**Background**

Factories and warehouses move EUR pallets between production lines, floor places and low racks all day along routes that change several times a year. They need an automated pallet stacker truck that makes these journeys without a driver, in aisles where people also walk. Now and then an operator must take over and drive it while standing on it. We plan for 150 trucks a year.

**Goals**

- Carry and lift 1,250 kg with the load centre 600 mm from the fork face.
- Set pallets down on the floor and on rack levels up to 1,600 mm high. A full lift with the rated load takes 15 s at most.
- Travel at 1.5 m/s on the main routes.
- Make 20 pallet moves an hour for an eight-hour shift on one charge. Each move is 50 m loaded, 50 m empty and one lift.
- Last ten years at 250 shifts a year.
- Find its way with nothing laid in or on the floor, past goods stacked up to 2.4 m high on both sides.
- Carry a driver of 120 kg when driven by hand.

**Constraints**

- Pallet: EUR, 800 x 1,200 x 144 mm, entered from the short side. Its two openings are 100 mm high and 227.5 mm wide, on either side of a 145 mm centre block.
- Width 900 mm at most. Height 3.0 m at most with the forks lowered. Length in automatic travel 2.6 m at most, without a pallet.
- Outer turning radius 2.0 m at most in automatic travel.
- Mass 1,350 kg at most, with battery.
- Supply: the sites have 24 V chargers for lead-acid traction batteries, with 320 A plugs to DIN 43589.
- People must be protected in both directions of travel, to ISO 3691-4.
- Dry indoor use on level, sealed concrete with ordinary joints and unevenness.

---

**Where the pallet's weight goes**

The rated load is 12.3 kN, 600 mm ahead of the fork face. I try a counterbalanced truck first. With its front axle 200 mm behind the face, the load tips it with 1,250 x 0.8 = 1,000 kg m. In 2.6 m of length its own centre of mass can hardly stand more than 0.7 m behind that axle, so it needs 1,430 kg just to balance. The limit is 1,350 kg. So support arms run under the forks and carry load wheels into the pallet. The middle of the load axles lies 647 mm ahead of the fork face, and the load stands 47 mm inside it.

Everything in the pallet must pass an opening 100 mm high. The forks' tops are at 88 mm when lowered. Each fork is 180 mm wide, which leaves 15 mm outside and 32 mm inside. A solid fork would take the arm's room, so each is a folded channel of 6 mm S355 over its arm, with two 15 x 44 mm ribs. Half the load at 600 mm gives 3.7 kN m; on about 32,000 mm³ that is 115 MPa at the lower edge.

With 5.15 kN on the drive wheel and an estimated 3.2 kN on the castors, each arm carries (23.5 - 8.35) / 2 = 7.6 kN. Over the 702 mm from bogie pin to foot plate that makes 5.3 kN m. A 100 x 50 mm bar between two 15 mm cheeks has 130 x 50² / 6 = 54,200 mm³, so it sees 98 MPa. Two rocking bogies share the load among four 74 mm wheels, 390 kg on each of their rated 800.

**Mast and ram**

A two-stage mast would be lower, but the navigation scanner has to look over 2.4 m of goods anyway. A single stage 2,340 mm high gives 1,700 mm of lift with fewer rollers and less play. The load hangs 654 mm ahead of the chain, which makes 8.0 kN m. Rollers 380 mm apart take it with 10.6 kN each, against 54 kN rated. Each 130 x 64 x 15 mm channel sees 4.0 kN m / 117,000 mm³ = 34 MPa.

A ram that pushes the carriage directly would need 1.7 m of stroke under a carriage that starts at the floor. One central ram with a chain over its head needs 850 mm and twice the force: 2 x (1,250 + about 140 kg of carriage) x 9.81 = 27.3 kN. A 60 mm bore needs 96 bar for that, and the relief valve opens at 120. The pump's 13 l/min moves the forks at 0.153 m/s. The leaf chain breaks at 127 kN against a pull of 13.6.

**Keeping the drive wheel on the floor**

One steered wheel at the drive end turns through ±95 degrees, so the truck can pivot about its load axle. Two castors steady the corners. On an uneven floor a rigid drive wheel would hang between them, so it sits on a sprung swing frame. If that pivoted at the level of the drive carrier, 378 mm up, each newton of braking would change the wheel's load by 378 / 588 = 0.64 N. With the pivot 52 mm above the floor and 588 mm ahead of the wheel, it is 0.09 N.

The 2.2 kW traction motor stands still on the steering axis, so its heavy cables don't twist. Spur gears 19:67 and bevel gears 7:41 give 20.6:1 and 150 N m at the wheel. Rolling resistance of 2% needs 470 N x 0.115 m = 54 N m. The wheel slips near 300 N m, below the motor's peak of 460. Turning it on the spot needs about 0.5 x 5,150 x 0.025 = 64 N m; the steering motor gives 220. Braking with 2.46 kN, 356 mm below the slewing bearing, tips it with 0.88 kN m. With the wheel's load along its axis and the braking force across it, that makes about 4 x 0.88 / 0.16 + 5.2 + 2.3 x 2.46 = 33 kN of its static 120.

**Seeing the way, and people**

Markers in the floor are ruled out. A rotating laser takes bearings on wall reflectors from a post on the mast, with its beam at 2,658 mm.

The truck makes its journeys drive end first, behind a floor scanner with guard bars. Toward the forks I can't put scanners in the tips, because the pallet opening is too low. One compact scanner therefore hangs beside each upright and looks 130 mm above the floor. In automatic travel the forks ride at 190 mm of lift, so the pallet's underside is at 178 mm and the scan passes below it. Speed that way is held to 0.3 m/s. A reaction time of 0.21 s and braking at about 1 m/s² stop the truck in 0.11 m. Drive end first, from 1.5 m/s, that takes 1.44 m, and the floor scanner's protective range has to be checked against it.

For hand driving, a platform folds down and a tiller steers by wire. Folded, it saves 280 mm of length. A 120 kg driver on its outer edge loads the hinge with 1,177 N x 0.448 m = 527 N m, so it is a ductile iron casting with a deep rim. A pressure mat in its tread tells the safety controller that someone stands there. He may lean on the grips with a third of his weight, 400 N; a steel bar through the tiller arm carries the lower ends of the grips. Their upper ends also load the plastic head, which is to be tested.

**Making 150 a year**

Chassis, mast and carriage are mostly S355 plate, bar and channel, laser-cut, plasma-cut or sawn, and welded in fixtures; bores of paired pivot plates are reamed in line afterwards. The gear case has to hold oil and bearings in odd places, so it is sand-cast iron round one core, with draft and stock on its machined faces. Battery lid and top cover are vacuum-formed ABS, and the motor cover is folded sheet. The tiller head is injection-moulded because its posts, saddles and hinge ribs come in one piece. Its tool is poorly used at this volume. Motors, brake, power pack, bearings, bevel set, wheels, scanners and controllers are bought.

The battery is 24 V, 375 Ah. With 2% rolling resistance and 60% efficiency, one move takes about 58 kJ to drive. The pump draws 145 A for 11 s, or 38 kJ, so a move needs 27 Wh. A shift of 160 moves plus 155 W of electronics needs 5.5 kWh, and 80% of the battery is 7.2.

Eight leads go to the mast through one slot on the left, beside the battery. A cable carrier feeds the carriage. The pressure hose runs under the battery floor in P-clips and through the swing frame.

The running gear goes in first, then the swing frame. The drive unit is lowered onto it complete, and its springs are drawn down on studs. Power pack, electric panel, mast, ram, carriage, chain, tiller and covers follow; the battery comes late, from above. For service the nuts let the springs off again. One shim comes out above each castor for every 4 mm that the drive wheel's diameter wears.

**Against the brief**

- Load: met by calculation, to be proved with a test load. The worst estimate is 161 MPa, of 355 at yield, at a fork's knee, when the tips alone lift half the load.
- Lift: met, 1,788 mm to the fork tops, where a rack level at 1,600 needs 1,700; a full lift takes 11 s. Under any rack level the support arms need an opening about 80 mm high, such as a floor pallet gives; whether the sites' racks leave it has to be asked of the buyer.
- Speed: met, 1.5 m/s, but only nearly straight and with the forks low, and in automatic travel only drive end first. Curves are limited to 0.7 m/s.
- Shift on one charge: to be tested. At 20 an hour a move has 180 s; 100 m and the lift take 78, and whether curves, pallet entries and lowering fit the rest has to be timed.
- Ten years: 400,000 lifts. At 3.7 kN m / 45,000 mm³ = 82 MPa the fork's heel weld should last 2 million x (71 / 82)³ = 1.3 million. Where its ribs and legs meet the carriage plate, the lower edge would see 127 MPa with 12 mm ribs, and 2 million x (71 / 127)³ gives only 350,000, which is too few. With 15 mm ribs it sees 115, and 2 million x (71 / 115)³ gives 470,000. That class needs welds right through, so legs and ribs are bevelled there, and the carriage plate's notches close in to back them; 4 mm stay free beside each arm. The 470,000 leave 5% of stress in hand for uneven loading and jolts, so ten years isn't shown: the fork's stress with these, and the lives of bearings and gears, have to be worked out before release. The other welds are to be tested.
- Navigation past 2.4 m of goods: met, 2,658 mm.
- Driver of 120 kg: to be tested on one side of the platform, where one lug may take everything.
- Pallet: met, with 12 mm above the forks.
- Width: met, 814 mm from the left corner scanner's shelf to the lid hinges. Height: met, 2,677 mm. Length: met, 2,280 mm.
- Turning radius: met, 1.78 m.
- Mass: 1,150 kg estimated, to be weighed.
- 24 V supply and plug: met, lead-acid and 320 A to DIN 43589.
- Floor joints and unevenness: to be tested; the drive wheel can drop 12 mm and rise 5.
- ISO 3691-4: to be assessed.

Some weak spots remain. While the forks enter a pallet, the lowered carriage plate hides the way ahead for up to 1.33 m; the scanners clear that space beforehand and then guard only the flanks. Whether ISO 3691-4 accepts that is open; if not, the carriage needs a sensor of its own. Beside each upright the body's width leaves 72 mm, and compact safety scanners measure 80 x 80 x 95 mm. The corner scanners therefore stand 9 mm past the body, where they are easier to hit; their shelves reach 2 mm further and take a brush along a wall. Bumpers against a harder knock aren't in the model yet. The shelf's screw holes and plug slot have to be checked against the unit that is bought. Braking with the load raised leaves little in hand: an estimated 4.5 kN m against the 4.7 that the castors' load resists. With the forks up the truck therefore brakes at no more than 0.5 m/s²: the traction motor slows it, the safety controller watches the speed fall, and the spring brake drops only at standstill. That halves the 4.5 and lengthens the stop from 0.3 m/s to 0.15 m. If the speed doesn't fall within 0.1 s, the brake drops at once and stops the truck in 0.3 x 0.31 + 0.045 = 0.14 m, but with the full 4.5 kN m. So it does when the supply fails, and this stop is to be tested with the load raised. Before that, both moments have to be worked out from weighed masses; if they stay so close, the truck needs a weaker brake or more weight at the drive end.

design.py (build123d, millimetres) builds the pieces and their assembly, and ends with product, the parts list, where each made piece names the folder of its shop programs. Its other words: bodies: what moves as one, the first standing still; joins: how the copies of a body hold; joints: a tree, each at 0 in the pose drawn; stops: copies that meet at the end of a range; loops: pins that close a linkage; couples: gears, screws, belts and cables; followers: pushed along until they touch; rolls: how it runs on the floor; springs: their two ends; cables: drawn only; order: each copy with the way it comes from, and how far; show: about six seconds of the product at work; along: threaded on before the wire is fixed; carries: the load of its use; yearly: how many are made in a year; spec: the ratings, loads, sizes and flows of such a product; drives: what moves each axis; tools: tool points with their payload; unit: two parts of one bought reducer or screw. Part 1 of 7:

FILE: design.py
"""Laser-guided platform stacker, 24 V, 1250 kg. x across, y from the forks toward the drive end, z up from the floor."""
import math
from functools import cache

from build123d import *


X, Y, Z = Vector(1, 0, 0), Vector(0, 1, 0), Vector(0, 0, 1)
SIDES = (-1, 1)
CUT = Mode.SUBTRACT
CLEAR = {3: 3.4, 4: 4.5, 5: 5.5, 6: 6.6, 8: 9, 10: 11, 12: 13.5, 16: 17.5}  # ISO 273 clearance holes
PITCH = {3: 0.5, 4: 0.7, 5: 0.8, 6: 1, 8: 1.25, 10: 1.5, 12: 1.75, 16: 2}
TIGHT = 0.04  # interference of a pressed seat
UNDER = 0.03  # a hole that is pressed on a bought pin or shaft is so much under size
EDGE_BREAK = 0.5  # cut edges that a hand meets are ground off at 45 degrees before they are coated

# ---- Chassis
HALF = 395  # half the body's width
SKIN = 8  # side plates, bulkhead, floor and rear wall
WALL = 12  # front wall and mast ties
RUBBING_T = 5
FRONT_Y, BULK_Y, REAR_Y = 172, 478, 898  # lengths along the truck
BAY_Y, MOTOR_BAY_Y = FRONT_Y + WALL, BULK_Y + SKIN
SKIRT_LOW, SKIRT_TOP, BAY_TOP = 50, 380, 815
FLAT, FACET, CORNER_R = 197, 19, 90  # the rear: a flat middle, two facets, round corners
SEAM_X = 305  # where the side plates meet the rear wall
EAR_X, EAR_TOP = 330, 885
EAR_BOLTS = [(348, 838), (376, 838)]
HOSE_D, HOSE_Z, HARNESS_X, HARNESS_Z = 16, 59, -362, 776
CLIP_W, CLIP_T, CLIP_LINER, CLIP_SCREW_X, CLIP_END = 12, 0.8, 1.5, 16, 22  # P-clips hold the hose under the battery floor and on the bulkhead
CLIP_AXIS, CLIP_LEGS = HOSE_D / 2 + CLIP_LINER + CLIP_T, 2 * CLIP_T + 0.2
FLOOR_CLIP_Y, WALL_CLIP_Z, HOSE_NOTCH, KEY_HOLE = (230, 340), (230, 335), 25, 16  # the swing frame has a hole for the key at each clip
SLOT, HARNESS_SLOT, LEADS_SLOT = (58, 48), (-347, HARNESS_Z), (347, 386)  # for the harness and the battery leads
HARNESS_LEADS, HARNESS_GAP = (5, 4, 5, 4, 6, 6, 4, 4), 0.5  # their diameters, as they lie in the slot from below
GRIP_NOTCH_Y, GRIP_NOTCH_DEEP = (360, 460), 25  # the fingers go under the battery lid here

# ---- Support arms and load wheels, under the forks
ARM_X, ARM_W, ARM_LOW, ARM_TOP, ARM_END = 195, 100, 28, 78, -565
ARM_CHEEK = 15  # the cheeks run back to the front wall: 98 MPa at the foot plate under the rated load
BOGIE_Y, BOGIE_Z, BOGIE_SPAN, BOGIE_T, BOGIE_IN = -672, 50, 52, 10, 38
BOGIE_TAIL, BOGIE_TAIL_H = 105.5, 22
LOAD_WHEEL_D, LOAD_WHEEL_W = 74, 70
PIN_D = 20  # bogie pins, load axles, the swing frame's pins
FOOT_TOP = ARM_TOP + 20

# ---- Castors and drive unit
CASTOR_X, CASTOR_Y, CASTOR_H, CASTOR_D, CASTOR_TRAIL = 278, 752, 170, 125, 32
CASTOR_HOLES = [(sx * 40, sy * 52.5) for sx in SIDES for sy in SIDES]  # the usual 105 x 80 of a 135 x 110 top plate
CASTOR_TOP, CASTOR_SHIM, CASTOR_SHIMS = (110, 135, 12), 2, 3  # a shim comes out for each 4 that the drive wheel's diameter wears
SHELF_Z = CASTOR_H + CASTOR_SHIMS * CASTOR_SHIM
DRIVE_Y, AXLE_Z, WHEEL_W = 708, 115, 70
WHEEL_PCD, WHEEL_PILOT = 80, 45  # the usual five-bolt face of a 230 x 70 drive wheel
SPUR_M, MOTOR_TEETH, SPUR_TEETH = 2, 19, 67
BEVEL_TEETH, CROWN_TEETH = 7, 41
RING_M, RING_TEETH, STEER_TEETH = 3, 80, 17
BACKLASH = 0.06  # of the module
BEVEL_X = SPUR_M * (MOTOR_TEETH + SPUR_TEETH) / 2
STEER_X = -RING_M * (RING_TEETH + STEER_TEETH) / 2
CASE_R, CASE_BORE_R, CASE_NOSE, CASE_BACK, CASE_FACE = 86, 70, 2, 54, 134
COVER_SPIGOT, COVER_DEEP, COVER_T, COVER_PCD = 146, 12, 12, 159
RING_LEAD, SEAT_LEAD = (3.5, 20), (1.5, 30)  # depth and angle of the cones that lead in the O-ring (ISO 3601-2), and the seals and cups
SEAL_X, CUP_X, CROWN_X, CONE_X = 5, 14, 92, 122  # along the wheel shaft
PAN_LOW, PAN_FLOOR, PAN_TOP, PAN_WALL = 238, 252, 302, 15
PAN_R = (75, 87)  # round the motor pinion, round the spur wheel
CARTRIDGE_D, CARTRIDGE_LOW, CARTRIDGE_SEAT, CARTRIDGE_TOP, CARTRIDGE_PCD = 60, 186, 250, 257, 76
BEVEL_BACK, UPPER_CUP = 184, 243
SPUR_LOW, SPUR_TOP, SPUR_BORE = 266, 288, 20 - UNDER
LID_TOP = PAN_TOP + 20
LID_SEAL, LID_SCREW_SEAT = 80, LID_TOP - 6.4  # counterbores to DIN 974-1 keep the heads clear of the ring gear
RING_TOP = LID_TOP + 20
SLEW_BORE, SLEW_D, SLEW_H, SLEW_STEP, SLEW_PCI, SLEW_PCO = 90, 210, 25, 3, 112, 187
SLEW_TOP = RING_TOP + SLEW_STEP + SLEW_H
CARRIER_T, REGISTER_D = 20, SLEW_D + 0.15
CARRIER_LOW = SLEW_TOP - 2
CARRIER_TOP = CARRIER_LOW + CARRIER_T
CARRIER_Y, CARRIER_Z = 120, 52  # the swing frame's pivot, low and far ahead: a newton of pull or braking moves 0.09 N of the wheel's load
SWING_X, SWING_T, SWING_HALF, SWING_GAP = 95, 25, 20, 2  # its arms: inner face, thickness, half their depth; the gap to the lugs
SWING_FRONT, SWING_BACK, SWING_NOSE = 495, 558, 580  # their uprights
CARRIER_BOLTS = [(s * (SWING_X + SWING_T / 2), y) for s in SIDES for y in (SWING_FRONT + 14, SWING_NOSE - 14)]
CARRIER_LUG_X, CARRIER_LUG_SPAN = SWING_X - SWING_GAP - SWING_T, 26
CARRIER_LUG_BOLTS = [(s * (CARRIER_LUG_X + SWING_T / 2), CARRIER_Y + t * CARRIER_LUG_SPAN) for s in SIDES for t in SIDES]
CARRIER_END, CARRIER_NOTCH_Y, CARRIER_TIE_Y, CARRIER_TIE_LOW = 880, 545, 519, 170  # the tie stands between the hose and the circle that the gear case sweeps
MOTOR_D, MOTOR_H, MOTOR_SPIGOT, MOTOR_PCD, BRAKE_H, BRAKE_PCD = 170, 205, 80, 200, 57, 112
GEARHEAD_SPIGOT, GEARHEAD_PCD = 50, 92
CAM_R, CAM_HALF, CAM_TRACK, STEER_LOCK, STEER_PIN_D = 160, 50, 150, 95, 16  # the case lid's sector covers the switch in every left turn and in no right one; its flanks meet the stop pins
STEER_PIN_L, STRAIGHT = 80, 10  # the sector covers both safety switches only within so many degrees of straight ahead
CARRIER_TOOLING = [(175, s * 45) for s in SIDES]  # hold it on the mill
SPRING_X, SPRING_Y, SPRING_D, SPRING_WIRE, SPRING_COILS = 150, 845, 64, 8, 10
SPRING_FITTED, SPRING_FREE = 135, 204  # 1640 N each: 5150 N on the wheel, 4300 N at the end of its drop, and 3200 N left on the castors under the rated load
SPRING_DROP, SPRING_RISE, PILLAR_D, PILLAR_STOP_D = 16, 6, 22, 31  # the wheel drops 12 and rises 5
LEDGE_TOP = CARRIER_LOW - SPRING_DROP
PILLAR_BORE, PILLAR_HEAD = 13, 8
PILLAR_TOP = CARRIER_TOP + SPRING_FITTED + PILLAR_HEAD
PILLAR_STUD_LOW, PILLAR_STUD_L = LEDGE_TOP - WALL - 14, 300  # the stud's nut has its full thread while the spring is still slack, and draws it 69 down
TAPERS = {  # bore, outside, width, cone width, cup width
    "30204": (20, 47, 15.25, 14, 12), "30206": (30, 62, 17.25, 16, 14), "30207": (35, 72, 18.25, 17, 15)}
KEY_W, KEY_H, KEY_L, KEY_DEEP = 8, 7, 25, 4  # DIN 6885 on 30
KEYS_AT = (-16, 107)
CONE_FIT = 0.015  # m5, ISO 286, under the wheel shaft's taper roller cones
SHAFT_SEATS = (30 + TIGHT, 35 + CONE_FIT, 30 + TIGHT, 30 + CONE_FIT)  # hub, wheel bearing, crown wheel, cover bearing; the press of hub and crown wheel carries the peak torque
SHIM = 1  # chosen at assembly: for the bevel pair's backlash, the pinion's mounting distance and the wheel bearings' play
PINION_SPACER, PINION_SHIM = 46, 0.25  # between the pinion's cones: the nut clamps on them, and the shim sets the bearings
CUP_SEAT = TAPERS["30204"][1] - TIGHT
PINION_KEY, PINION_KEY_Z = (6, 6, 25, 6.5), 273  # DIN 6885 on 20: width, height, length, floor

# ---- Mast: one stage
MAST_HALF, MAST_TOP, MAST_FRONT = 322.5, 2340, 30
CHANNEL_D, CHANNEL_W, CHANNEL_T = 130, 64, 15
MAST_BACK, MAST_Y, MAST_IN = MAST_FRONT + CHANNEL_D, MAST_FRONT + CHANNEL_D / 2, MAST_HALF - CHANNEL_W
LOWER_TIE_TOP, EYE_X = 685, 200
MAST_WASHER = 2
MAST_BOLTS = [(s * 215, z) for s in SIDES for z in (200, 400, 620)]
TIE_HALF, TIE_LOW, TIE_TOP = 354, 1253, 1303
TOP_PLATE_LOW, TOP_PLATE_OUT = 2140, 352
TOP_BOLT_X, TOP_BOLT_Z = 338, (2160, 2258)
BRIDGE_X, BRIDGE_Z, BRIDGE_D, BRIDGE_WALL, BRIDGE_R, BRIDGE_Y = 290, 2163, 30, 3, 60, 277
POST_Y, POST_HALF, POST_FRONT = 222, 95, 42  # post and scanner stand ahead of the hoist line over the battery
POST_D, POST_TOP, POST_PLATE = 64, 2525, 8
POST_BASE_Z = BRIDGE_Z + BRIDGE_D / 2
POST_LOW = POST_BASE_Z + 2 * POST_PLATE
POST_BOLTS, POST_JACK = [(s * 78, y) for s in SIDES for y in (-28, 26)], (0, 55)  # the jack screw levels the scan
NAV_Z, NAV_H, NAV_PCD = POST_TOP + POST_PLATE, 104, 104
TIE_WRAP_Z = (2319, 2462)
GUARD_LOW, GUARD_TOP, GUARD_T = 822, 2214, 4
GUARD_TAB_X, GUARD_TAB_Z = 292, (860, 2100)
GUARD_TIE_SCREWS = [(s * x, z) for s in SIDES for x, z in ((195, 1278), (300, 1264))]
GUARD_SCREWS = GUARD_TIE_SCREWS + [(s * GUARD_TAB_X, z) for s in SIDES for z in GUARD_TAB_Z]
NAME_SHEET_Z = 1957
LAMP_X, LAMP_Y, LAMP_Z, LAMP_EAR = 340, 100, 1362, 49
ROD_X, ROD_Y, ROD_SCREW_Z = 152, 146, (115, 135, 2255, 2275)  # height encoder
ANTENNA_Y, ANTENNA_SCREW_Z = 140, (2185, 2205)
HEIGHT_SWITCH, HEIGHT_SWITCH_AT, HEIGHT_SWITCH_SPACER = (40, 12, 26), (-236, 325), 10  # sees the edge of the left carriage cheek for the first 220 of lift
HEIGHT_SWITCH_SCREWS = [(HEIGHT_SWITCH_AT[0] + 12, HEIGHT_SWITCH_AT[1] + s * 8) for s in SIDES]
CORNER_SCANNER_W, CORNER_SCANNER_H, CORNER_SCANNER_BODY, CORNER_SCANNER_BEAM = 80, 95, 50, 67  # one hangs upside down beside each upright; its heights count from its base
CORNER_SCANNER_X, CORNER_SCAN_Z = MAST_HALF + 1.5 + CORNER_SCANNER_W / 2, 130  # it stands 9 past the body's side; it scans over the support arms, and under the raised forks and their pallet
CORNER_SCANNER_PLUG, CORNER_SCANNER_TAP, CORNER_SCANNER_SCREWS = (16, 40), 10, [(0, s * 26) for s in SIDES]
CORNER_LEAD_X, CORNER_LEAD_Z = MAST_HALF - 7, 280  # its lead comes down in the groove behind the upright

# ---- Ram and chain
RAM_Y, RAM_D, RAM_BORE, ROD_D, STROKE = 88, 75, 60, 50, 850  # bore, rod and stroke
TUBE_LOW, TUBE_TOP, NECK_TOP, NECK_D = 120, 1226, 1286, 80
SLEEVE_LOW, SLEEVE_TOP, SLEEVE_D, NECK_BORE, NECK_CONE, BREATHER_Z = 1115, 1229, 84, 64, 7.5, 1238  # the neck is a sleeve over the tube; its cone of 15 degrees leads the seal in
GLAND_LOW, GLAND_THREAD, GLAND_TOP = TUBE_TOP, 1254, 1292
GUIDE_T, GUIDE_W, PISTON_GUIDES, ROD_GUIDE_W, ROD_GUIDE_Z = 1.5, 9.7, (-45, -15), 15, 1262  # guide rings, cut from strip and laid into their grooves
STOP_TUBE_D, STOP_TUBE_WALL, STOP_TUBE_L = 57, 3, 140  # ends the stroke while seal and guide rings are still 34 below the neck's weld
PISTON_TOP, PISTON_H = GLAND_LOW - STOP_TUBE_L - STROKE, 70
PISTON_SEAL_Z, PISTON_STUD = 20 - PISTON_H, 22
PORT_D, PORT_PITCH = 16.66, 1.337  # G3/8
BLEED_Z = PISTON_TOP - PISTON_H - 10  # lets the air out from under the piston; the seal never passes it
SHEAVE_Z, SHEAVE_R, SHEAVE_HALF, SHEAVE_PIN = 1374, 59, 23, 30
YOKE_IN, YOKE_T, YOKE_BASE = 24, 8, 15
CHAIN_PITCH, CHAIN_LINKS, CHAIN_DEEP, CHAIN_HALF, CHAIN_LEAF = 19.05, 69, 18, 17, 3.3  # leaf chain BL646, ISO 4347; its leaves are laced 1-3-2-3-1
SHEAVE_GAP = 40  # between the flanges, clear of the chain's riveted pin ends as ISO 4347 asks
CHAIN_TAIL = 8  # links from the rear anchor up to the sheave
SADDLE_T, SADDLE_Y, STRAP_T, STRAP_BOLT_X, STRAP_GAP = 25, 112, 2, 58, 1.5
ANCHOR_HEAD, ANCHOR_LOW, ANCHOR_PIN, COMB_FLOOR = 23, 123, 117, 10.5  # below the chain's pin
ANCHOR_D, ANCHOR_TOP, COMB_W, COMB_SLOT = 28, 9.5, 25, 2 * CHAIN_LEAF + 0.4  # its two teeth stand where a link's inner leaves would
ANCHOR_LUG_Z, ANCHOR_LUG_T = 1129, 25  # on the ram, which carries the chain's pull down to its foot; the rear anchor takes up 32 of wear

# ---- Carriage
PLATE_HALF, PLATE_LOW, PLATE_TOP, PLATE_NOTCH_HALF = 383, 28, 340, 97  # it backs the forks' ribs down to their lower edge
PLATE_T, PLATE_BACK, TOP_BAR_T = 40, 15, 25  # the fork heels bend the plate to 105 MPa, less than the forks' own 115
FORK_FACE = PLATE_BACK - PLATE_T
FORK_L, FORK_W, FORK_H, FORK_TOP, FORK_T, FORK_BEND = 1150, 180, 60, 88, 6, 9  # fits the EUR pallet, EN 13698-1
NOSE_L, NOSE_W, NOSE_H = 125, 80, 42
KNEE_RELIEF = 10  # between the bends of the long and the short leg, wide enough for the grinding wheel
KNEE_GAP, KNEE_SEAM = 1.5, 43  # below the relief the two legs close up and are butt-welded: root gap and height
HEEL_ROOT = 1.5  # the ends of blade, legs and ribs are bevelled at 45 degrees down to this root face, and welded right through
RIB_T, RIB_H, RIB_L, RIB_TAPER = 15, 44, 600, 150  # they end 34 short of the bogie pins, and leave 4 beside the arms
CHEEK_IN, CHEEK_T, CHEEK_LOW, CHEEK_TOP, CHEEK_BACK = 241, 15, FOOT_TOP + 5, 600, 135
BAR_D, BAR_H, ANCHOR_BAR_T, ANCHOR_BAR_Z = 28, 36, 35, 322
TONGUE_D, TONGUE_GAP, TONGUE_R = 32, 1.5, 2  # the anchor bar reaches forward into the plate's notch, and is welded to its sides
ROLLER_Z, ROLLER_X, ROLLER_W, ROLLER_D, STUB_D, STUB_END = (165, 545), 265, 30, 99.5, 45, 302
STOP_Z = ROLLER_Z[1] + 2 * STROKE + STUB_D / 2 + 13  # the stop screws' heads stay 5 clear of the stubs at full stroke
PAD_SHIM = 1.5  # chosen from 0 to 3 to suit the welded mast
READER_PLATE_Y = 128
READER_SCREWS = [(213, 385), (213, 432)]
PHOTOCELL_Z, PHOTOCELL_EAR = 54, 24
TRAVEL_LINKS = 5  # in automatic it travels with the ram raised by so many chain pitches, or 190 of lift

# ---- Covers
COVER_INSET, COVER_SHEET, COVER_LOW, COVER_TOP = 3, 2, 382, 834
COVER_SCREWS = [(s * 157, 793) for s in SIDES]
COVER_SIDE_Y, COVER_SIDE_Z = 505, (450, 770)
VENT_X, VENT_PITCH, VENT_LOW, VENT_TOP, VENT_LEAN = 88, 24, 700, 785, 70
SHELL = 3  # wall of the formed covers and of the tiller head
HOOD_LOW, HOOD_KNEE, HOOD_TOP, HOOD_KNEE_IN, HOOD_SLOPE = 835, 915, 958, 4, 52
HOOD_SCREWS = [(s * 65, y) for s in SIDES for y in (590, 700)]
STOP_BUTTON_Z, KEY_X, START_X, DISPLAY_STUD = 874, -132, 138, 80
BATTERY_LID_HALF, BATTERY_LID_Y, BATTERY_LID_TOP, BATTERY_LID_DRAFT = 394, (195, 485), 965, 3
LID_VENT_D, LID_VENTS = 11, [(24 * (k - 11.5), 930) for k in range(24)]  # 23 cm2 above the cells, EN 1175
HINGE_X, HINGE_Y, HINGE_OPEN, HINGE_HOLES, HINGE_REACH = HALF + 4, (265, 415), 100, (-18, 18), 20

# ---- Platform, floor scanner and guard bars
PLATFORM_Y, PLATFORM_Z = 936, 272
PLATFORM_LOW, PLATFORM_END, PLATFORM_HALF, PLATFORM_TIP = 30, 448, 285, 256  # from the hinge
PLATFORM_FACE, PLATFORM_H, PLATFORM_DECK, PLATFORM_RIM, PLATFORM_BEAM, PLATFORM_DRAFT = -17, 35, 8, 13, 22, 2
NOTCH_HALF, NOTCH_TOP = 82.5, 148
LUG_X, LUG_W, LUG_GAP, HEEL, PLATFORM_PIN = 145, 22, 25, 30, 16
LUG_CAST, LUG_CUTTER, LUG_MILLED = 28, 16, 21.5  # the lugs are cast wide and their sides milled
LEVER_X, LEVER_T, LEVER_PIN, LEVER_SCREWS = 246, 20, (33, -22), (66, 90)  # the gas spring keeps an arm of 25 to 40 all the way
STRUT_ANCHOR, STRUT_SEAT, STRUT_OFF, STRUT_POST_T = (768, 230), 16, 10.5, 10  # the gas spring lies inside the skirt
STRUT_X = LEVER_X + LEVER_T + STRUT_OFF
STRUT_POST_X = STRUT_X + STRUT_OFF
SCANNER_W, SCANNER_D, SCANNER_LOW, SCANNER_TOP, SCANNER_Y = 155, 156, 60, 245, 910
SCANNER_SIDE_Y, SCANNER_SIDE_Z = 940, (188, 222)
SCANNER_BRACKET_SCREWS = [(s * 45, z) for s in SIDES for z in (170, 224)]
GUARD_BAR_H, GUARD_BAR_Z, GUARD_BAR_KNEE, GUARD_BAR_FOOT, GUARD_BOLT_ALONG = 45, (53, 140), 186, 42, 84
GUARD_BAR_T, GUARD_GAP, GUARD_STRUT_D = 10, 23, 25  # struts take a bump to the rear wall; a bar takes up 200 J before it meets the scanner
GUARD_BAR_Y = SCANNER_Y + SCANNER_D + GUARD_GAP
GUARD_STRUTS = [(s * LUG_X, z + GUARD_BAR_H / 2) for s in SIDES for z in GUARD_BAR_Z]
MAT_T, SAFETY_MAT, SAFETY_MAT_Z, MAT_LEAD_X = 8, (440, 240), 298, -112  # a pressure mat in the tread senses the rider
GROMMET_D, GROMMET_Z = 25, 335
PLATFORM_SWITCH = (-89, PLATFORM_Y + PLATFORM_FACE - 2.5, 326)  # its face sees the folded platform
STRAP_X, STRAP_Z = 47, 72  # antistatic strap
STRAP_W, STRAP_THICK, STRAP_BOW, STRAP_TRAIL = 26, 4, 36, 50  # its end trails on the floor, under the scanner

# ---- Tiller
TILLER_Y, TILLER_Z, TILLER_DOWN = 770, 1052, 80
DECK_TOP = HOOD_TOP - SHELL
DECK_LOW = DECK_TOP - SKIN
GUSSET_X = 90
SUPPORT_BOLTS = [(s * 116, z) for s in SIDES for z in (720, 790)]
HOUSING_LOW, HOUSING_TOP, HOUSING_PCD, STEM_D, STEM_LOW, STEM_TOP = 880, 960, 88, 30, 846, 1003
STOP_PIN_D, STOP_PIN_L, STOP_PIN_R, STOP_PIN_LOW, TILLER_SWING, STEM_HOLE = 10, 35, 30.5, 949, 80, 74  # the pin runs in a sector of the deck
COVER_HOLE = 124  # the top cover lifts off over the stem and its ears
READER_TAB_Z, RING_SEAT_D, RING_FLAT, RING_HUB_D, RING_SCREW_Z = 856, 25, 11.5, 40, 853  # the encoder's ring lies against a shoulder, and its set screw on a flat
RING_SHOULDER = READER_TAB_Z + 12
DATA_PLATE, DATA_PLATE_Z = (74, 100, 0.8), 172
EAR_IN, EAR_T, EAR_R, TILLER_PIN = 5.8, 25, 37, 16
TILLER_W, TILLER_DEEP, TILLER_WALL, TILLER_LOW, TILLER_TOP = 90, 50, 3, 40, 292  # from the pivot
TILLER_SWITCH_L, UPRIGHT_SWITCH_L = 28, 40  # the upright switch stands over the other ear
TILLER_SWITCH_X, TILLER_SWITCH_LOW, TILLER_SWITCH_SCREWS = -18, TILLER_LOW + 1.5, (10, 22)  # sees the ear's corner while the tiller stands upright, and its lobe while it is pressed right down
LOBE_R, LOBE = 42.5, (57, 73)  # degrees from upright
TILLER_STRUT_LOW, TILLER_STRUT_TOP, STRUT_BOSS_D = (18, -13), (-6, 189), 14
HEAD_ROWS = [(0, 231, 350, 64), (33, 232, 344, 63), (66, 235, 326, 60), (99, 240, 307, 54), (132, 247, 297, 46), (165, 256, 293, 37)]  # x, low, top, depth
COLUMN_HALF, COLUMN_DEEP, COLUMN_LOW, COLUMN_TOP = 44, 66, 288, 426
GRIP_LOW, GRIP_TOP, GRIP_X, GRIP_D, GRIP_WALL, GRIP_END = 274, 401, 222, 25, 2, 82
GRIP_STARTS, GRIP_BENDS, GRIP_SCREW_X = (106, 36), (46, 43), 120  # below and above
GRIP_BAR_D, GRIP_BAR_HALF = 22, 145  # carries the hands' force to the arm, past the shells
DRAFT = 3  # of the mouldings
HEAD_ARM_SCREWS = [(s * 25, GRIP_LOW) for s in SIDES]
HEAD_SCREWS = [(s * x, z, seat) for s in SIDES for x, z, seat in ((GRIP_SCREW_X, GRIP_LOW, 17), (28, 374, 12))]
TILLER_BOARD, TILLER_BOARD_Z, TILLER_BOARD_Y = (68, 66), 332, -14
TILLER_BOARD_HOLES = [(sx * 29, sy * 28) for sx in SIDES for sy in SIDES]
TILLER_PLUGS = {"truck": (0, -24), "keypad": (0, -14), "belly": (0, 22), "right throttle": (-16, 22), "left throttle": (16, 22), "upright": (17, -28)}
BELLY_TRAVEL, BELLY_LOW, THROTTLE_LEAD_Z = 4, 6, 384
BELLY_HINGE, BELLY_PIN, BELLY_RIB_X, BELLY_RIB_T = (18, 11), 3, 28, 3  # the cap turns on two pins and presses the plunger
POD_Z, POD_STUDS = 397, (-22, 22)  # lift, lower and horn, on the face that is uppermost in driving

# ---- Power and electrics
BATTERY = (624, 284, 627)  # DIN 43535 tray, 12 cells 3 PzS
BATTERY_Y, FLOOR_TOP = (BAY_Y + BULK_Y) / 2, ARM_TOP + SKIN
GUIDE_Y, GUIDE_TOP = 215, 880  # the battery's guides stand above the bay's rim, and leave its lifting holes free
PLUG, PLUG_Y, PLUG_Z = (44, 100, 260), 406, 670  # DIN 43589, 320 A, mated; it lies on the right side plate with its handle above the rim
PLUG_SCREWS = [(PLUG_Y + s * 41, PLUG_Z - 70) for s in SIDES]
PACK_X, PACK_Y, PACK_Z = -285, 82, 555
PACK_BOLTS = [(sx * 80, sz * 25) for sx in SIDES for sz in SIDES]
PANEL_GAP, PANEL_T, PANEL_TOP = 12, 6, 822
PANEL_FACE = MOTOR_BAY_Y + PANEL_GAP + PANEL_T
PANEL_BOLTS = [(-140, 437), (118, 437), (-140, 558), (220, 770), (366, 630)]
DEVICES = {  # middle x and z on the panel; width, height and depth; screws
    "Traction inverter": (295, 522, 150, 186, 65, 4), "Steering controller": (295, 692, 140, 96, 45, 4),
    "Line contactor": (174, 492, 76, 130, 80, 2), "Fuse block": (174, 620, 76, 116, 40, 2), "Safety controller": (174, 750, 68, 132, 110, 2),
    "Navigation computer": (30, 626, 200, 114, 50, 4), "Radio modem": (-112, 626, 56, 114, 30, 2),
    "DC converter": (-39, 495, 84, 130, 55, 2), "Horn": (-110, 497, 50, 84, 32, 2)}
IO_BOARD, IO_BOARD_AT, STANDOFF = (110, 84), (66, 500), 10
IO_PLUGS = {name: (19 * (k % 5 - 2), 25 if k < 5 else -25) for k, name in enumerate(("truck bus", "computer", "tiller", "display", "controls", "supply", "horn", "lamps", "carriage", "hydraulics"))} | {"safety": (48, -8)}
SAFETY_PLUGS = ("height", "brake", "second encoder", "supply", "hydraulics", "torque off", "computer", "steering", "encoder", "key", "platform", "scanner", "stop", "upright", "reset",
                "left corner scanner", "right corner scanner")  # three in a row, from below
IO_BOARD_HOLES = [(sx * 50, sy * 37) for sx in SIDES for sy in SIDES]


# ======================================================================== Sketching aids
def corners(points, closed=True):
    """Lines and arcs through corners (x, y) or (x, y, radius)."""
    spots, stops = [Vector(p[0], p[1]) for p in points], []
    for k, p in enumerate(points):
        here, radius = spots[k], p[2] if len(p) > 2 else 0
        if not radius:
            stops.append((here, None, here))
            continue
        back, on = (spots[k - 1] - here).normalized(), (spots[(k + 1) % len(spots)] - here).normalized()
        half = math.acos(back.dot(on)) / 2
        reach = radius / math.tan(half)
        stops.append((here + back * reach, here + (back + on).normalized() * (radius / math.sin(half) - radius), here + on * reach))
    edges = []
    for k, (first, middle, last) in enumerate(stops):
        if middle is not None:
            edges.append(Edge.make_three_point_arc(first, middle, last))
        if (closed or k < len(stops) - 1) and (stops[(k + 1) % len(stops)][0] - last).length > 1e-6:
            edges.append(Edge.make_line(last, stops[(k + 1) % len(stops)][0]))
    return edges


def contour(points):
    face = Face(Wire(corners(points)))
    return face if face.normal_at().Z > 0 else -face


def both_sides(points):
    """A right half, closed by its mirror image."""
    return points + [(-p[0], *p[1:]) for p in reversed(points) if p[0]]


def beside(points, gap):
    """The corners of a line that runs gap to the left of the given one."""
    spots, out = [Vector(p[0], p[1]) for p in points], []
    ways = [(b - a).normalized() for a, b in zip(spots, spots[1:])]
    for k, p in enumerate(points):
        a, b = ways[max(k - 1, 0)], ways[min(k, len(ways) - 1)]
        spot = spots[k] + Z.cross(a + b) * (gap / (1 + a.dot(b)))
        out.append((spot.X, spot.Y, p[2] - math.copysign(1, a.cross(b).Z) * gap if any(p[2:]) else 0))
    return out


def band(points, thickness):
    """The section of a bent strip: the given face, and the thickness to its left."""
    return contour(points + beside(points, thickness)[::-1])


def two_circles(first, second, apart):
    """Circles about the origin and about (apart, 0), and their tangents."""
    c = (first - second) / apart
    a, b = ([(x + r * c, s * r * math.sqrt(1 - c * c)) for s in SIDES] for x, r in ((0, first), (apart, second)))
    return Face(Wire([Edge.make_three_point_arc(a[1], (-first, 0), a[0]), Edge.make_line(a[0], b[0]), Edge.make_three_point_arc(b[0], (apart + second, 0), b[1]), Edge.make_line(b[1], a[1])]))


def pad(x0, x1, y0, y1, radius=0, mode=Mode.ADD):
    add(contour([(x0, y0, radius), (x1, y0, radius), (x1, y1, radius), (x0, y1, radius)]), mode=mode)


def holes(d, points):
    with Locations(*[tuple(p) for p in points]):
        Circle(d / 2, mode=CUT)


def ring_of(pcd, count, start=0, at=(0, 0)):
    return [(at[0] + pcd / 2 * math.cos(a), at[1] + pcd / 2 * math.sin(a)) for a in (math.radians(start + 360 * k / count) for k in range(count))]


def seat(point, way):
    """A place whose z points along way."""
    return Plane(origin=tuple(point), z_dir=tuple(way)).location


def block(x0, x1, y0, y1, z0, z1, mode=Mode.ADD):
    with Locations(((x0 + x1) / 2, (y0 + y1) / 2, (z0 + z1) / 2)):
        Box(abs(x1 - x0), abs(y1 - y0), abs(z1 - z0), mode=mode)


def pegs(d, points, way, length, mode=Mode.ADD):
    with Locations(*[seat(p, way) for p in points]):
        Cylinder(d / 2, length, align=(Align.CENTER, Align.CENTER, Align.MIN), mode=mode)


def drill(d, points, way, depth):
    pegs(d, points, way, depth, CUT)


def lead_in(d, mouth, way, deep, angle):
    """A cone at the mouth of a bore."""
    with Locations(seat(mouth, way)):
        Cone(d / 2 + deep * math.tan(math.radians(angle)), d / 2, deep, align=(Align.CENTER, Align.CENTER, Align.MIN), mode=CUT)


def cut_edges(blank, thickness):
    """Where the cut meets the two faces of a plate: each edge with the faces that meet there. A bar has the thickness 0."""
    meeting = {}
    for face in blank.faces():
        for edge in face.edges():
            meeting.setdefault(edge, []).append(face)
    square = lambda edge, faces: abs(faces[0].normal_at(edge @ 0.5).dot(faces[-1].normal_at(edge @ 0.5))) < 0.01
    through = lambda edge, faces: abs(edge.length - thickness) < 0.001 and all(2 * face.area < thickness * face.outer_wire().length for face in faces)
    return {edge: faces for edge, faces in meeting.items() if square(edge, faces) and not through(edge, faces)}


def break_edges(blank, thickness, edge, left_square=lambda low, top: False, round_holes=False):
    """A chamfer on the cut edges, or none on the blank as it leaves laser or saw. left_square is asked with the two corners of each edge's box."""
    if edge:
        chamfer([e for e in cut_edges(blank, thickness) if (round_holes or not e.is_closed) and not left_square(e.bounding_box().min, e.bounding_box().max)], edge)


def half_section(points):
    """For a revolve about z: corners (diameter, z) or (diameter, z, chamfer)."""
    spots, out = [Vector(p[0] / 2, p[1]) for p in points], []
    for k, p in enumerate(points):
        ends = (spots[k - 1], spots[(k + 1) % len(spots)]) if len(p) > 2 else ()
        out += [spots[k] + (e - spots[k]).normalized() * p[2] for e in ends] or [spots[k]]
    return Plane.XZ * contour([(p.X, p.Y) for p in out])


def sleeve(bore, outside, low, top, edge=0.3):
    return half_section([(bore, low), (outside, low, edge), (outside, top, edge), (bore, top)])


def involute(module, count):
    """Spur teeth of 20 degrees, one of them on +x."""
    pitch, alpha = module * count / 2, math.radians(20)
    base, root, tip = pitch * math.cos(alpha), pitch - 1.25 * module, pitch + module
    roll = lambda r: math.tan(a := math.acos(min(base / r, 1))) - a
    half = lambda r: (math.pi / 2 - BACKLASH) / count + roll(pitch) - roll(r)
    at = lambda r, a: Vector(r * math.cos(a), r * math.sin(a))
    low, step, edges = max(base, root), 2 * math.pi / count, []
    radii = [low + (tip - low) * f for f in (0, 0.12, 0.35, 0.65, 1)]
    for a in (k * step for k in range(count)):
        edges += [Edge.make_spline([at(r, a + s * half(r)) for r in radii]) for s in SIDES]
        edges += [Edge.make_line(at(root, a + s * half(low)), at(low, a + s * half(low))) for s in SIDES if low > root]
        edges.append(Edge.make_three_point_arc(at(tip, a - half(tip)), at(tip, a), at(tip, a + half(tip))))
        edges.append(Edge.make_three_point_arc(at(root, a + half(low)), at(root, a + step / 2), at(root, a + step - half(low))))
    face = Face(Wire(edges))
    return face if face.normal_at().Z > 0 else -face


def rear_line(inset=0, front=BAY_Y, crease=20):
    """The body's side and rear in plan, from the right front corner round to the left one."""
    corner = REAR_Y - (HALF - FLAT) * math.tan(math.radians(FACET))
    return beside(both_sides([(HALF, front), (HALF, corner, CORNER_R), (FLAT, REAR_Y, crease)]), inset)


def on_facet(along, out=0, side=1):
    """A point in plan, so far along the rear facet from its crease, and so far outside it."""
    a = math.radians(FACET)
    return side * (FLAT + along * math.cos(a) + out * math.sin(a)), REAR_Y - along * math.sin(a) + out * math.cos(a)


def facet_normal(side):
    return Vector(side * math.sin(math.radians(FACET)), math.cos(math.radians(FACET)), 0)


SEAM_ALONG = (SEAM_X - FLAT) / math.cos(math.radians(FACET))
STRUT_ALONG = (STRUT_X + 1 - FLAT) / math.cos(math.radians(FACET))
GUARD_BOLTS = [((*on_facet(GUARD_BOLT_ALONG, GUARD_BAR_T, s), z + GUARD_BAR_H / 2), facet_normal(s)) for s in SIDES for z in GUARD_BAR_Z]


# ======================================================================== Chassis
def make_front_wall(edge=EDGE_BREAK):
    with BuildPart() as wall:
        with BuildSketch(Plane.XZ):
            add(contour(both_sides([(HALF, SKIRT_LOW), (HALF, EAR_TOP, 28), (EAR_X, EAR_TOP - 25, 12), (EAR_X, BAY_TOP, 6)])))
            pad(-110, 110, 190, 600, 30, CUT)  # window behind the mast's tie
            with Locations(HARNESS_SLOT):
                RectangleRounded(*SLOT, 12, mode=CUT)
            pad(-ARM_X - ARM_W / 2 - 0.5, ARM_X + ARM_W / 2 + 0.5, 0, ARM_TOP, mode=CUT)  # support arms, swing frame and hose
            holes(12, MAST_BOLTS)
            holes(CLEAR[6], [(s * x, z) for s in SIDES for x, z in EAR_BOLTS])
        extrude(amount=-WALL)
        break_edges(wall.part, WALL, edge, lambda low, top: max(-low.X, top.X) < HALF - SKIN and SKIRT_LOW + 1 < top.Z < BAY_TOP - 1)  # window, harness slot and the arms' seat are covered
    return wall.part


def side_plate(side, edge):
    line = rear_line()[:2] + [on_facet(SEAM_ALONG)]
    section = band(line, SKIN)
    with BuildPart() as plate:
        extrude(Pos(0, 0, SKIRT_LOW) * (section if side > 0 else section.mirror(Plane.YZ)), amount=BAY_TOP - SKIRT_LOW, dir=Z)
        with BuildSketch(Plane.YZ):
            pad(MOTOR_BAY_Y, REAR_Y + 50, SKIRT_TOP, BAY_TOP + 50, 2)
        extrude(amount=HALF + 1, both=True, mode=CUT)
        if side > 0:
            drill(5, [(HALF, y + dy, BAY_TOP - HINGE_REACH) for y in HINGE_Y for dy in HINGE_HOLES], -X, SKIN)
            drill(6, [(HALF, y, z) for y, z in PLUG_SCREWS], -X, SKIN)
        else:
            with BuildSketch(Plane.YZ):
                pad(*GRIP_NOTCH_Y, BAY_TOP - GRIP_NOTCH_DEEP, BAY_TOP + 50, 12)
            extrude(amount=-HALF - 1, mode=CUT)
        break_edges(plate.part, SKIN, edge)
    return plate.part


def make_right_side_plate(edge=EDGE_BREAK):
    return side_plate(1, edge)


def make_left_side_plate(edge=EDGE_BREAK):
    return side_plate(-1, edge)


def make_bulkhead(edge=EDGE_BREAK):
    with BuildPart() as wall:
        with BuildSketch(Plane.XZ):
            pad(SKIN - HALF, HALF - SKIN, SKIRT_LOW, BAY_TOP)
            pad(-SWING_X - SWING_T - 8, SWING_X + SWING_T + 8, 0, ARM_TOP, 4, CUT)  # swing frame
            pad(-HOSE_NOTCH, HOSE_NOTCH, 0, ARM_TOP + HOSE_NOTCH, 12, CUT)
            holes(5, [(CLIP_SCREW_X, z) for z in WALL_CLIP_Z])
            with Locations(HARNESS_SLOT, LEADS_SLOT):
                RectangleRounded(*SLOT, 12, mode=CUT)
            holes(8, PANEL_BOLTS + SUPPORT_BOLTS + [(PACK_X + x, PACK_Z + z) for x, z in PACK_BOLTS])
        extrude(amount=-SKIN)
        break_edges(wall.part, SKIN, edge, lambda low, top: top.Z - low.Z > BAY_TOP / 2 or SKIRT_TOP - SLOT[1] < low.Z < BAY_TOP - 1)  # its sides are welded, and the slots have grommets
    return wall.part


def make_rear_wall(edge=EDGE_BREAK):
    with BuildPart() as wall:
        extrude(Pos(0, 0, SKIRT_LOW) * band(both_sides([on_facet(SEAM_ALONG), (FLAT, REAR_Y, 20)]), SKIN), amount=SKIRT_TOP - SKIRT_LOW)
        drill(6, [(x, REAR_Y, z) for x, z in SCANNER_BRACKET_SCREWS + [(STRAP_X, STRAP_Z)]], -Y, SKIN)
        drill(GROMMET_D, [(0, REAR_Y, GROMMET_Z)], -Y, SKIN)  # scanner leads
        drill(12.5, [PLATFORM_SWITCH], -Y, 30)
        for point, way in GUARD_BOLTS:
            drill(8, [point], -way, GUARD_BAR_T + SKIN + 1)
        with BuildSketch(Plane((*on_facet(STRUT_ALONG), 0), x_dir=Z.cross(facet_normal(1)), z_dir=facet_normal(1))):
            pad(-14, 14, STRUT_ANCHOR[1] - 14, STRUT_ANCHOR[1] + 40, 10)  # the platform's gas spring passes
        extrude(amount=-SKIN, mode=CUT)
        break_edges(wall.part, SKIN, edge)
    return wall.part


def make_battery_floor():
    with BuildPart() as floor:
        with BuildSketch():
            pad(SKIN - HALF, HALF - SKIN, BAY_Y, BULK_Y)
            holes(40, [(s * 90, BATTERY_Y) for s in SIDES])  # drains
            pad(-HOSE_NOTCH, HOSE_NOTCH, BULK_Y - 16, BULK_Y + 16, 12, CUT)
            holes(5, [(CLIP_SCREW_X, y) for y in FLOOR_CLIP_Y])
        extrude(amount=SKIN)
    return floor.part


def make_battery_stop():
    top, rim, window = GUIDE_TOP - FLOOR_TOP, BAY_TOP - FLOOR_TOP, HARNESS_Z - FLOOR_TOP
    with BuildPart() as stop:
        with BuildSketch(Plane.XZ):
            add(contour([(0, 0), (72, 0), (72, rim), (57, rim + 15), (57, top, 6), (30, top, 6), (0, rim + 5)]))  # the slope leads the tray in
            pad(32, 60, window - 26, window + 26, 10, CUT)  # harness
        extrude(amount=SKIN / 2, both=True)
    return stop.part


def make_rubbing_strip(edge=EDGE_BREAK):
    with BuildPart() as strip:
        with BuildSketch(Plane.YZ):
            pad(BAY_Y + 10, 720, SKIRT_LOW + 8, 138, 12)
        extrude(amount=RUBBING_T)
        break_edges(strip.part, RUBBING_T, edge)
    return strip.part


def make_support_arm(edge=EDGE_BREAK):
    with BuildPart() as arm:
        with BuildSketch(Plane.XZ):
            Rectangle(ARM_W, ARM_TOP - ARM_LOW)
        extrude(amount=ARM_END - BULK_Y)
        break_edges(arm.part, 0, edge, lambda low, top: top.Y - low.Y > 1)  # the sawn ends
    return arm.part


def make_arm_cheek(edge=EDGE_BREAK):
    with BuildPart() as cheek:
        with BuildSketch(Plane.YZ):
            add(contour([(BOGIE_Y - 28, ARM_LOW, 18), (FRONT_Y, ARM_LOW, 10), (FRONT_Y, ARM_TOP), (BOGIE_Y - 28, ARM_TOP, 18)]))
            holes(PIN_D, [(BOGIE_Y, BOGIE_Z)])
        extrude(amount=ARM_CHEEK)
        break_edges(cheek.part, ARM_CHEEK, edge)
    return cheek.part


def make_foot_plate(edge=EDGE_BREAK):
    with BuildPart() as plate:
        with BuildSketch():
            add(contour(both_sides([(MAST_HALF + 12, FRONT_Y), (MAST_HALF + 12, MAST_FRONT, 8)])))
            holes(40.5, [(0, RAM_Y)])
            holes(CLEAR[16], CARRIER_LUG_BOLTS)
        extrude(amount=FOOT_TOP - ARM_TOP)
        break_edges(plate.part, FOOT_TOP - ARM_TOP, edge)
    return plate.part


def make_castor_shelf():
    with BuildPart() as shelf:
        with BuildSketch():
            add(contour(rear_line(SKIN)))
            pad(205, HALF, CASTOR_Y - 80, REAR_Y, mode=Mode.INTERSECT)
            holes(CLEAR[10], [(CASTOR_X + x, CASTOR_Y + y) for x, y in CASTOR_HOLES])
        extrude(amount=WALL)
    return shelf.part


def make_spring_ledge():
    front, notch = SPRING_Y - 28, 130  # ring gear and case lid pass through the notch on their way in
    with BuildPart() as ledge:
        with BuildSketch():
            add(contour(both_sides([(192, REAR_Y - SKIN), (192, front, 10), (notch, front, 4), (notch, DRIVE_Y + 144, 12)])))
            pad(-18, 18, REAR_Y - SKIN - 5, REAR_Y, 3, CUT)  # grommet
            holes(12, [(s * SPRING_X, SPRING_Y) for s in SIDES])
        extrude(amount=-WALL)
    return ledge.part


def make_guard_strut():
    with BuildPart() as strut:
        with BuildSketch():
            Circle(GUARD_STRUT_D / 2)
        extrude(amount=GUARD_BAR_Y - REAR_Y)
        drill(10, [(0, 0, GUARD_BAR_Y - REAR_Y)], -Z, 20)
    return strut.part

def make_hose_clip():
    """It lies on z = 0, and the hose runs along y."""
    r, bend, upper = CLIP_AXIS - CLIP_T / 2, CLIP_LINER + CLIP_T / 2, CLIP_LEGS - CLIP_T / 2
    fall = math.degrees(math.asin((CLIP_AXIS - upper - bend) / (r + bend)))
    knee = (r + bend) * math.cos(math.radians(fall))
    with BuildPart() as clip:
        with BuildLine(Plane.XZ) as path:
            Line((CLIP_END, CLIP_T / 2), (0, CLIP_T / 2))
            CenterArc((0, CLIP_AXIS), r, -90, -270 - fall)
            CenterArc((knee, upper + bend), bend, 180 - fall, 90 + fall)
            Line((knee, upper), (CLIP_END, upper))
        with BuildSketch(Plane((CLIP_END, 0, CLIP_T / 2), x_dir=Y, z_dir=-X)):
            Rectangle(CLIP_W, CLIP_T)
        sweep(path=path.line)
        drill(5.3, [(CLIP_SCREW_X, 0, 0)], Z, CLIP_LEGS)
        fillet(clip.edges().filter_by(Axis.Z).group_by(Axis.X)[-1], 0.4 * CLIP_W)
    return clip.part


def make_hose_clip_liner():
    """A channel that grips the band's edges."""
    with BuildPart() as liner:
        with BuildSketch(Plane.YZ) as channel:
            pad(-CLIP_W / 2 - 1.2, CLIP_W / 2 + 1.2, -0.8, CLIP_T + CLIP_LINER)
            pad(-CLIP_W / 2 - 0.05, CLIP_W / 2 + 0.05, -0.05, CLIP_T + 0.05, mode=CUT)
            pad(2 - CLIP_W / 2, CLIP_W / 2 - 2, -1.1, 0.1, mode=CUT)
        extrude(amount=7)
        revolve(channel.sketch, Axis((0, 0, CLIP_AXIS), Y), 294)
        split(bisect_by=Plane.XY)  # the screw presses the lips flat
    return liner.part


def make_cover_strip():
    with BuildPart() as strip:
        with BuildSketch(Plane.YZ):
            add(contour([(MOTOR_BAY_Y, 420), (COVER_SIDE_Y + 16, 420, 8), (COVER_SIDE_Y + 16, 800, 8), (MOTOR_BAY_Y, 800)]))
            holes(6, [(COVER_SIDE_Y, z) for z in COVER_SIDE_Z])
        extrude(amount=SKIN)
    return strip.part


def make_lid_guide():
    (x0, _), (x1, _) = EAR_BOLTS
    with BuildPart() as guide:
        with BuildSketch(Plane.XZ):
            RectangleRounded(x1 - x0 + 24, 30, 6)
            holes(6, [(s * (x1 - x0) / 2, 0) for s in SIDES])
        extrude(amount=-10)
    return guide.part


# ======================================================================== Load wheels and castors
def make_bogie_plate():
    """Its square ends stop the rocking against the arm."""
    axle = LOAD_WHEEL_D / 2 - BOGIE_Z
    with BuildPart() as plate:
        with BuildSketch(Plane.YZ):
            add(contour(both_sides([(BOGIE_SPAN + 20, axle - 18, 20), (BOGIE_TAIL, -BOGIE_TAIL_H), (BOGIE_TAIL, BOGIE_TAIL_H)])))
            holes(PIN_D + 3, [(0, 0)])
            holes(CLEAR[10], [(s * BOGIE_SPAN, axle) for s in SIDES])
        extrude(amount=BOGIE_T)
        with Locations(*[seat((BOGIE_T, s * BOGIE_SPAN, axle), X) for s in SIDES]):
            CounterSinkHole(CLEAR[10] / 2, 11.2, counter_sink_angle=90)
    return plate.part


def make_load_axle():
    with BuildPart() as axle:
        revolve(half_section([(0, -BOGIE_IN), (PIN_D - 0.02, -BOGIE_IN, 0.8), (PIN_D - 0.02, BOGIE_IN, 0.8), (0, BOGIE_IN)]), Axis.Z)
        for s in SIDES:
            drill(10, [(0, 0, s * BOGIE_IN)], Z * -s, 18)
    return axle.part


def pivot_pin(d, grip, head, lug):
    """A pin with its head under z = 0, a press seat in the first lug, and a DIN 471 groove past the grip."""
    groove, slot = CIRCLIPS[d][0], CIRCLIPS[d][1] + 0.1
    tight, d, end = d + TIGHT, d - 0.04, grip + slot + 3
    with BuildPart() as pin:
        revolve(half_section([(0, -head[1]), (head[0], -head[1], 1), (head[0], 0), (tight, 0), (tight, lug - 2), (d, lug - 1), (d, grip), (groove, grip), (groove, grip + slot), (d, grip + slot), (d, end, 0.8), (0, end)]), Axis.Z)
    return pin.part


CIRCLIPS = {16: (15.2, 1, 2.2), 20: (19, 1.2, 2.6), 30: (28.6, 1.5, 3.5), 45: (42.5, 1.75, 4.7)}  # DIN 471: groove, thickness, width
PLAY = 0.3  # of a pin between its head and its circlip
BOGIE_GRIP = ARM_W + 2 * ARM_CHEEK + PLAY
CARRIER_GRIP = 2 * SWING_T + SWING_GAP + 1
SHEAVE_GRIP = 2 * (YOKE_IN + YOKE_T) + PLAY
PLATFORM_GRIP = LUG_GAP + 2 * SKIN + PLAY
TILLER_GRIP = TILLER_W - 2 * TILLER_WALL + PLAY


def make_bogie_pin():
    return pivot_pin(PIN_D, BOGIE_GRIP, (26, 4), ARM_CHEEK)


def make_load_wheel():
    w, bore = LOAD_WHEEL_W / 2, 47 - 0.015  # a light press keeps the bearings' play
    with BuildPart() as wheel:
        revolve(half_section([(bore, -w), (LOAD_WHEEL_D, -w, 2), (LOAD_WHEEL_D, w, 2), (bore, w), (bore, w - 14), (40, w - 14), (40, 14 - w), (bore, 14 - w)]), Axis.Z)
    return wheel.part


def make_ball_bearing_outer():  # 6204
    with BuildPart() as ring:
        revolve(half_section([(29.2, 0), (47, 0, 0.3), (47, 14, 0.3), (29.2, 14)]), Axis.Z)
    return ring.part


def make_ball_bearing_inner():
    with BuildPart() as ring:
        revolve(half_section([(20, 0), (28.6, 0), (28.6, 14), (20, 14)]), Axis.Z)
    return ring.part


def make_spacer(bore, outside, length, edge=0.2):
    with BuildPart() as spacer:
        revolve(sleeve(bore, outside, 0, length, edge), Axis.Z)
    return spacer.part


def make_castor_plate():
    with BuildPart() as plate:
        with BuildSketch(Plane.XY.offset(CASTOR_H)):
            RectangleRounded(*CASTOR_TOP)
            holes(CLEAR[10], CASTOR_HOLES)
        extrude(amount=-12)
        pegs(78, [(0, 0, CASTOR_H - 22)], Z, 10)
        revolve(half_section([(0, CASTOR_H - 22), (40.2, CASTOR_H - 22), (40.2, CASTOR_H - 14), (56.2, CASTOR_H - 14), (56.2, CASTOR_H - 5), (0, CASTOR_H - 5)]), Axis.Z, mode=CUT)  # swivel race
    return plate.part


def make_castor_shim():
    with BuildPart() as shim:
        with BuildSketch():
            RectangleRounded(*CASTOR_TOP)
            holes(CLEAR[10], CASTOR_HOLES)
        extrude(amount=CASTOR_SHIM)
    return shim.part


def make_castor_fork():
    top, axle = CASTOR_H - 22.1, CASTOR_D / 2
    with BuildPart() as fork:
        revolve(half_section([(0, top - 10), (84, top - 10), (84, top, 2), (40, top), (40, CASTOR_H - 13.9), (56, CASTOR_H - 13.9), (56, CASTOR_H - 5.1), (0, CASTOR_H - 5.1)]), Axis.Z)
        for x in (-34, 28):
            with BuildSketch(Plane.YZ.offset(x)):
                add(contour([(-26, top - 5), (CASTOR_TRAIL - 14, axle - 18, 12), (CASTOR_TRAIL + 20, axle - 18, 14), (CASTOR_TRAIL + 16, axle + 30, 20), (26, top - 5)]))
            extrude(amount=6)
        pegs(20, [(-38, CASTOR_TRAIL, axle)], X, 76)
    return fork.part


def make_castor_wheel():
    with BuildPart() as wheel:
        revolve(half_section([(20.1, -27.8), (50, -27.8), (56, -12), (96, -12), (100, -25), (CASTOR_D, -25, 3), (CASTOR_D, 25, 3), (100, 25), (96, 12), (56, 12), (50, 27.8), (20.1, 27.8)]), Axis.Z)
    return wheel.part


# ======================================================================== Drive unit
def pan_outline(inset=0):
    return two_circles(PAN_R[0] - inset, PAN_R[1] - inset, BEVEL_X)


WHEEL_AXIS = Pos(0, 0, AXLE_Z) * Plane.YZ.location  # z along the wheel shaft
LID_SCREWS = ring_of(2 * PAN_R[0] - PAN_WALL, 8, 22.5)[2:6] + [p for p in ring_of(2 * PAN_R[1] - PAN_WALL, 8, 22.5, (BEVEL_X, 0)) if p[0] > BEVEL_X] + [(BEVEL_X - 20, s * 77.3) for s in SIDES]
LID_DOWELS = [(PAN_WALL / 2 - PAN_R[0], 0), (BEVEL_X + PAN_R[1] - PAN_WALL / 2, 0)]
CARTRIDGE_SCREWS = ring_of(CARTRIDGE_PCD, 4, 45, (BEVEL_X, 0))
COVER_BOLTS = ring_of(COVER_PCD, 6)
OIL_DRAIN, OIL_FILLER = (0, -54), (127, 40)  # in the side cover, in the lid; the oil stands up to the spur wheel
SLEW_INNER, SLEW_OUTER = ring_of(SLEW_PCI, 8), ring_of(SLEW_PCO, 8, 22.5)
MOTOR_BOLTS, GEARHEAD_BOLTS = ring_of(MOTOR_PCD, 4, 45), ring_of(GEARHEAD_PCD, 4, 45)
BRAKE_BOLTS = ring_of(BRAKE_PCD, 3, 90)
CENTRE_SWITCH = ring_of(2 * CAM_TRACK, 1, CAM_HALF)[0]  # the sector's edge passes it at straight ahead
STRAIGHT_SWITCHES = [ring_of(2 * CAM_TRACK, 1, s * (CAM_HALF - STRAIGHT))[0] for s in SIDES]
STEER_PINS = [ring_of(2 * CAM_TRACK, 1, s * (CAM_HALF + STEER_LOCK + math.degrees(math.asin((STEER_PIN_D / 2 + 0.03) / CAM_TRACK))))[0] for s in SIDES]
CARTRIDGE_FLOOR = CARTRIDGE_SEAT - SHIM
CASE_BORES = [(42, CASE_NOSE - 2), (52, SEAL_X), (TAPERS["30207"][1] - 0.06, CUP_X), (COVER_SPIGOT, CASE_FACE - COVER_DEEP - 1)]  # diameter, floor
CASE_LEADS = [(COVER_SPIGOT, (CASE_FACE, 0, AXLE_Z), -X, *RING_LEAD), (CASE_BORES[2][0], (CASE_BACK, 0, AXLE_Z), -X, *SEAT_LEAD), (CASE_BORES[1][0], (CUP_X, 0, AXLE_Z), -X, *SEAT_LEAD),
              (CARTRIDGE_D, (BEVEL_X, 0, CARTRIDGE_FLOOR), -Z, *SEAT_LEAD)]
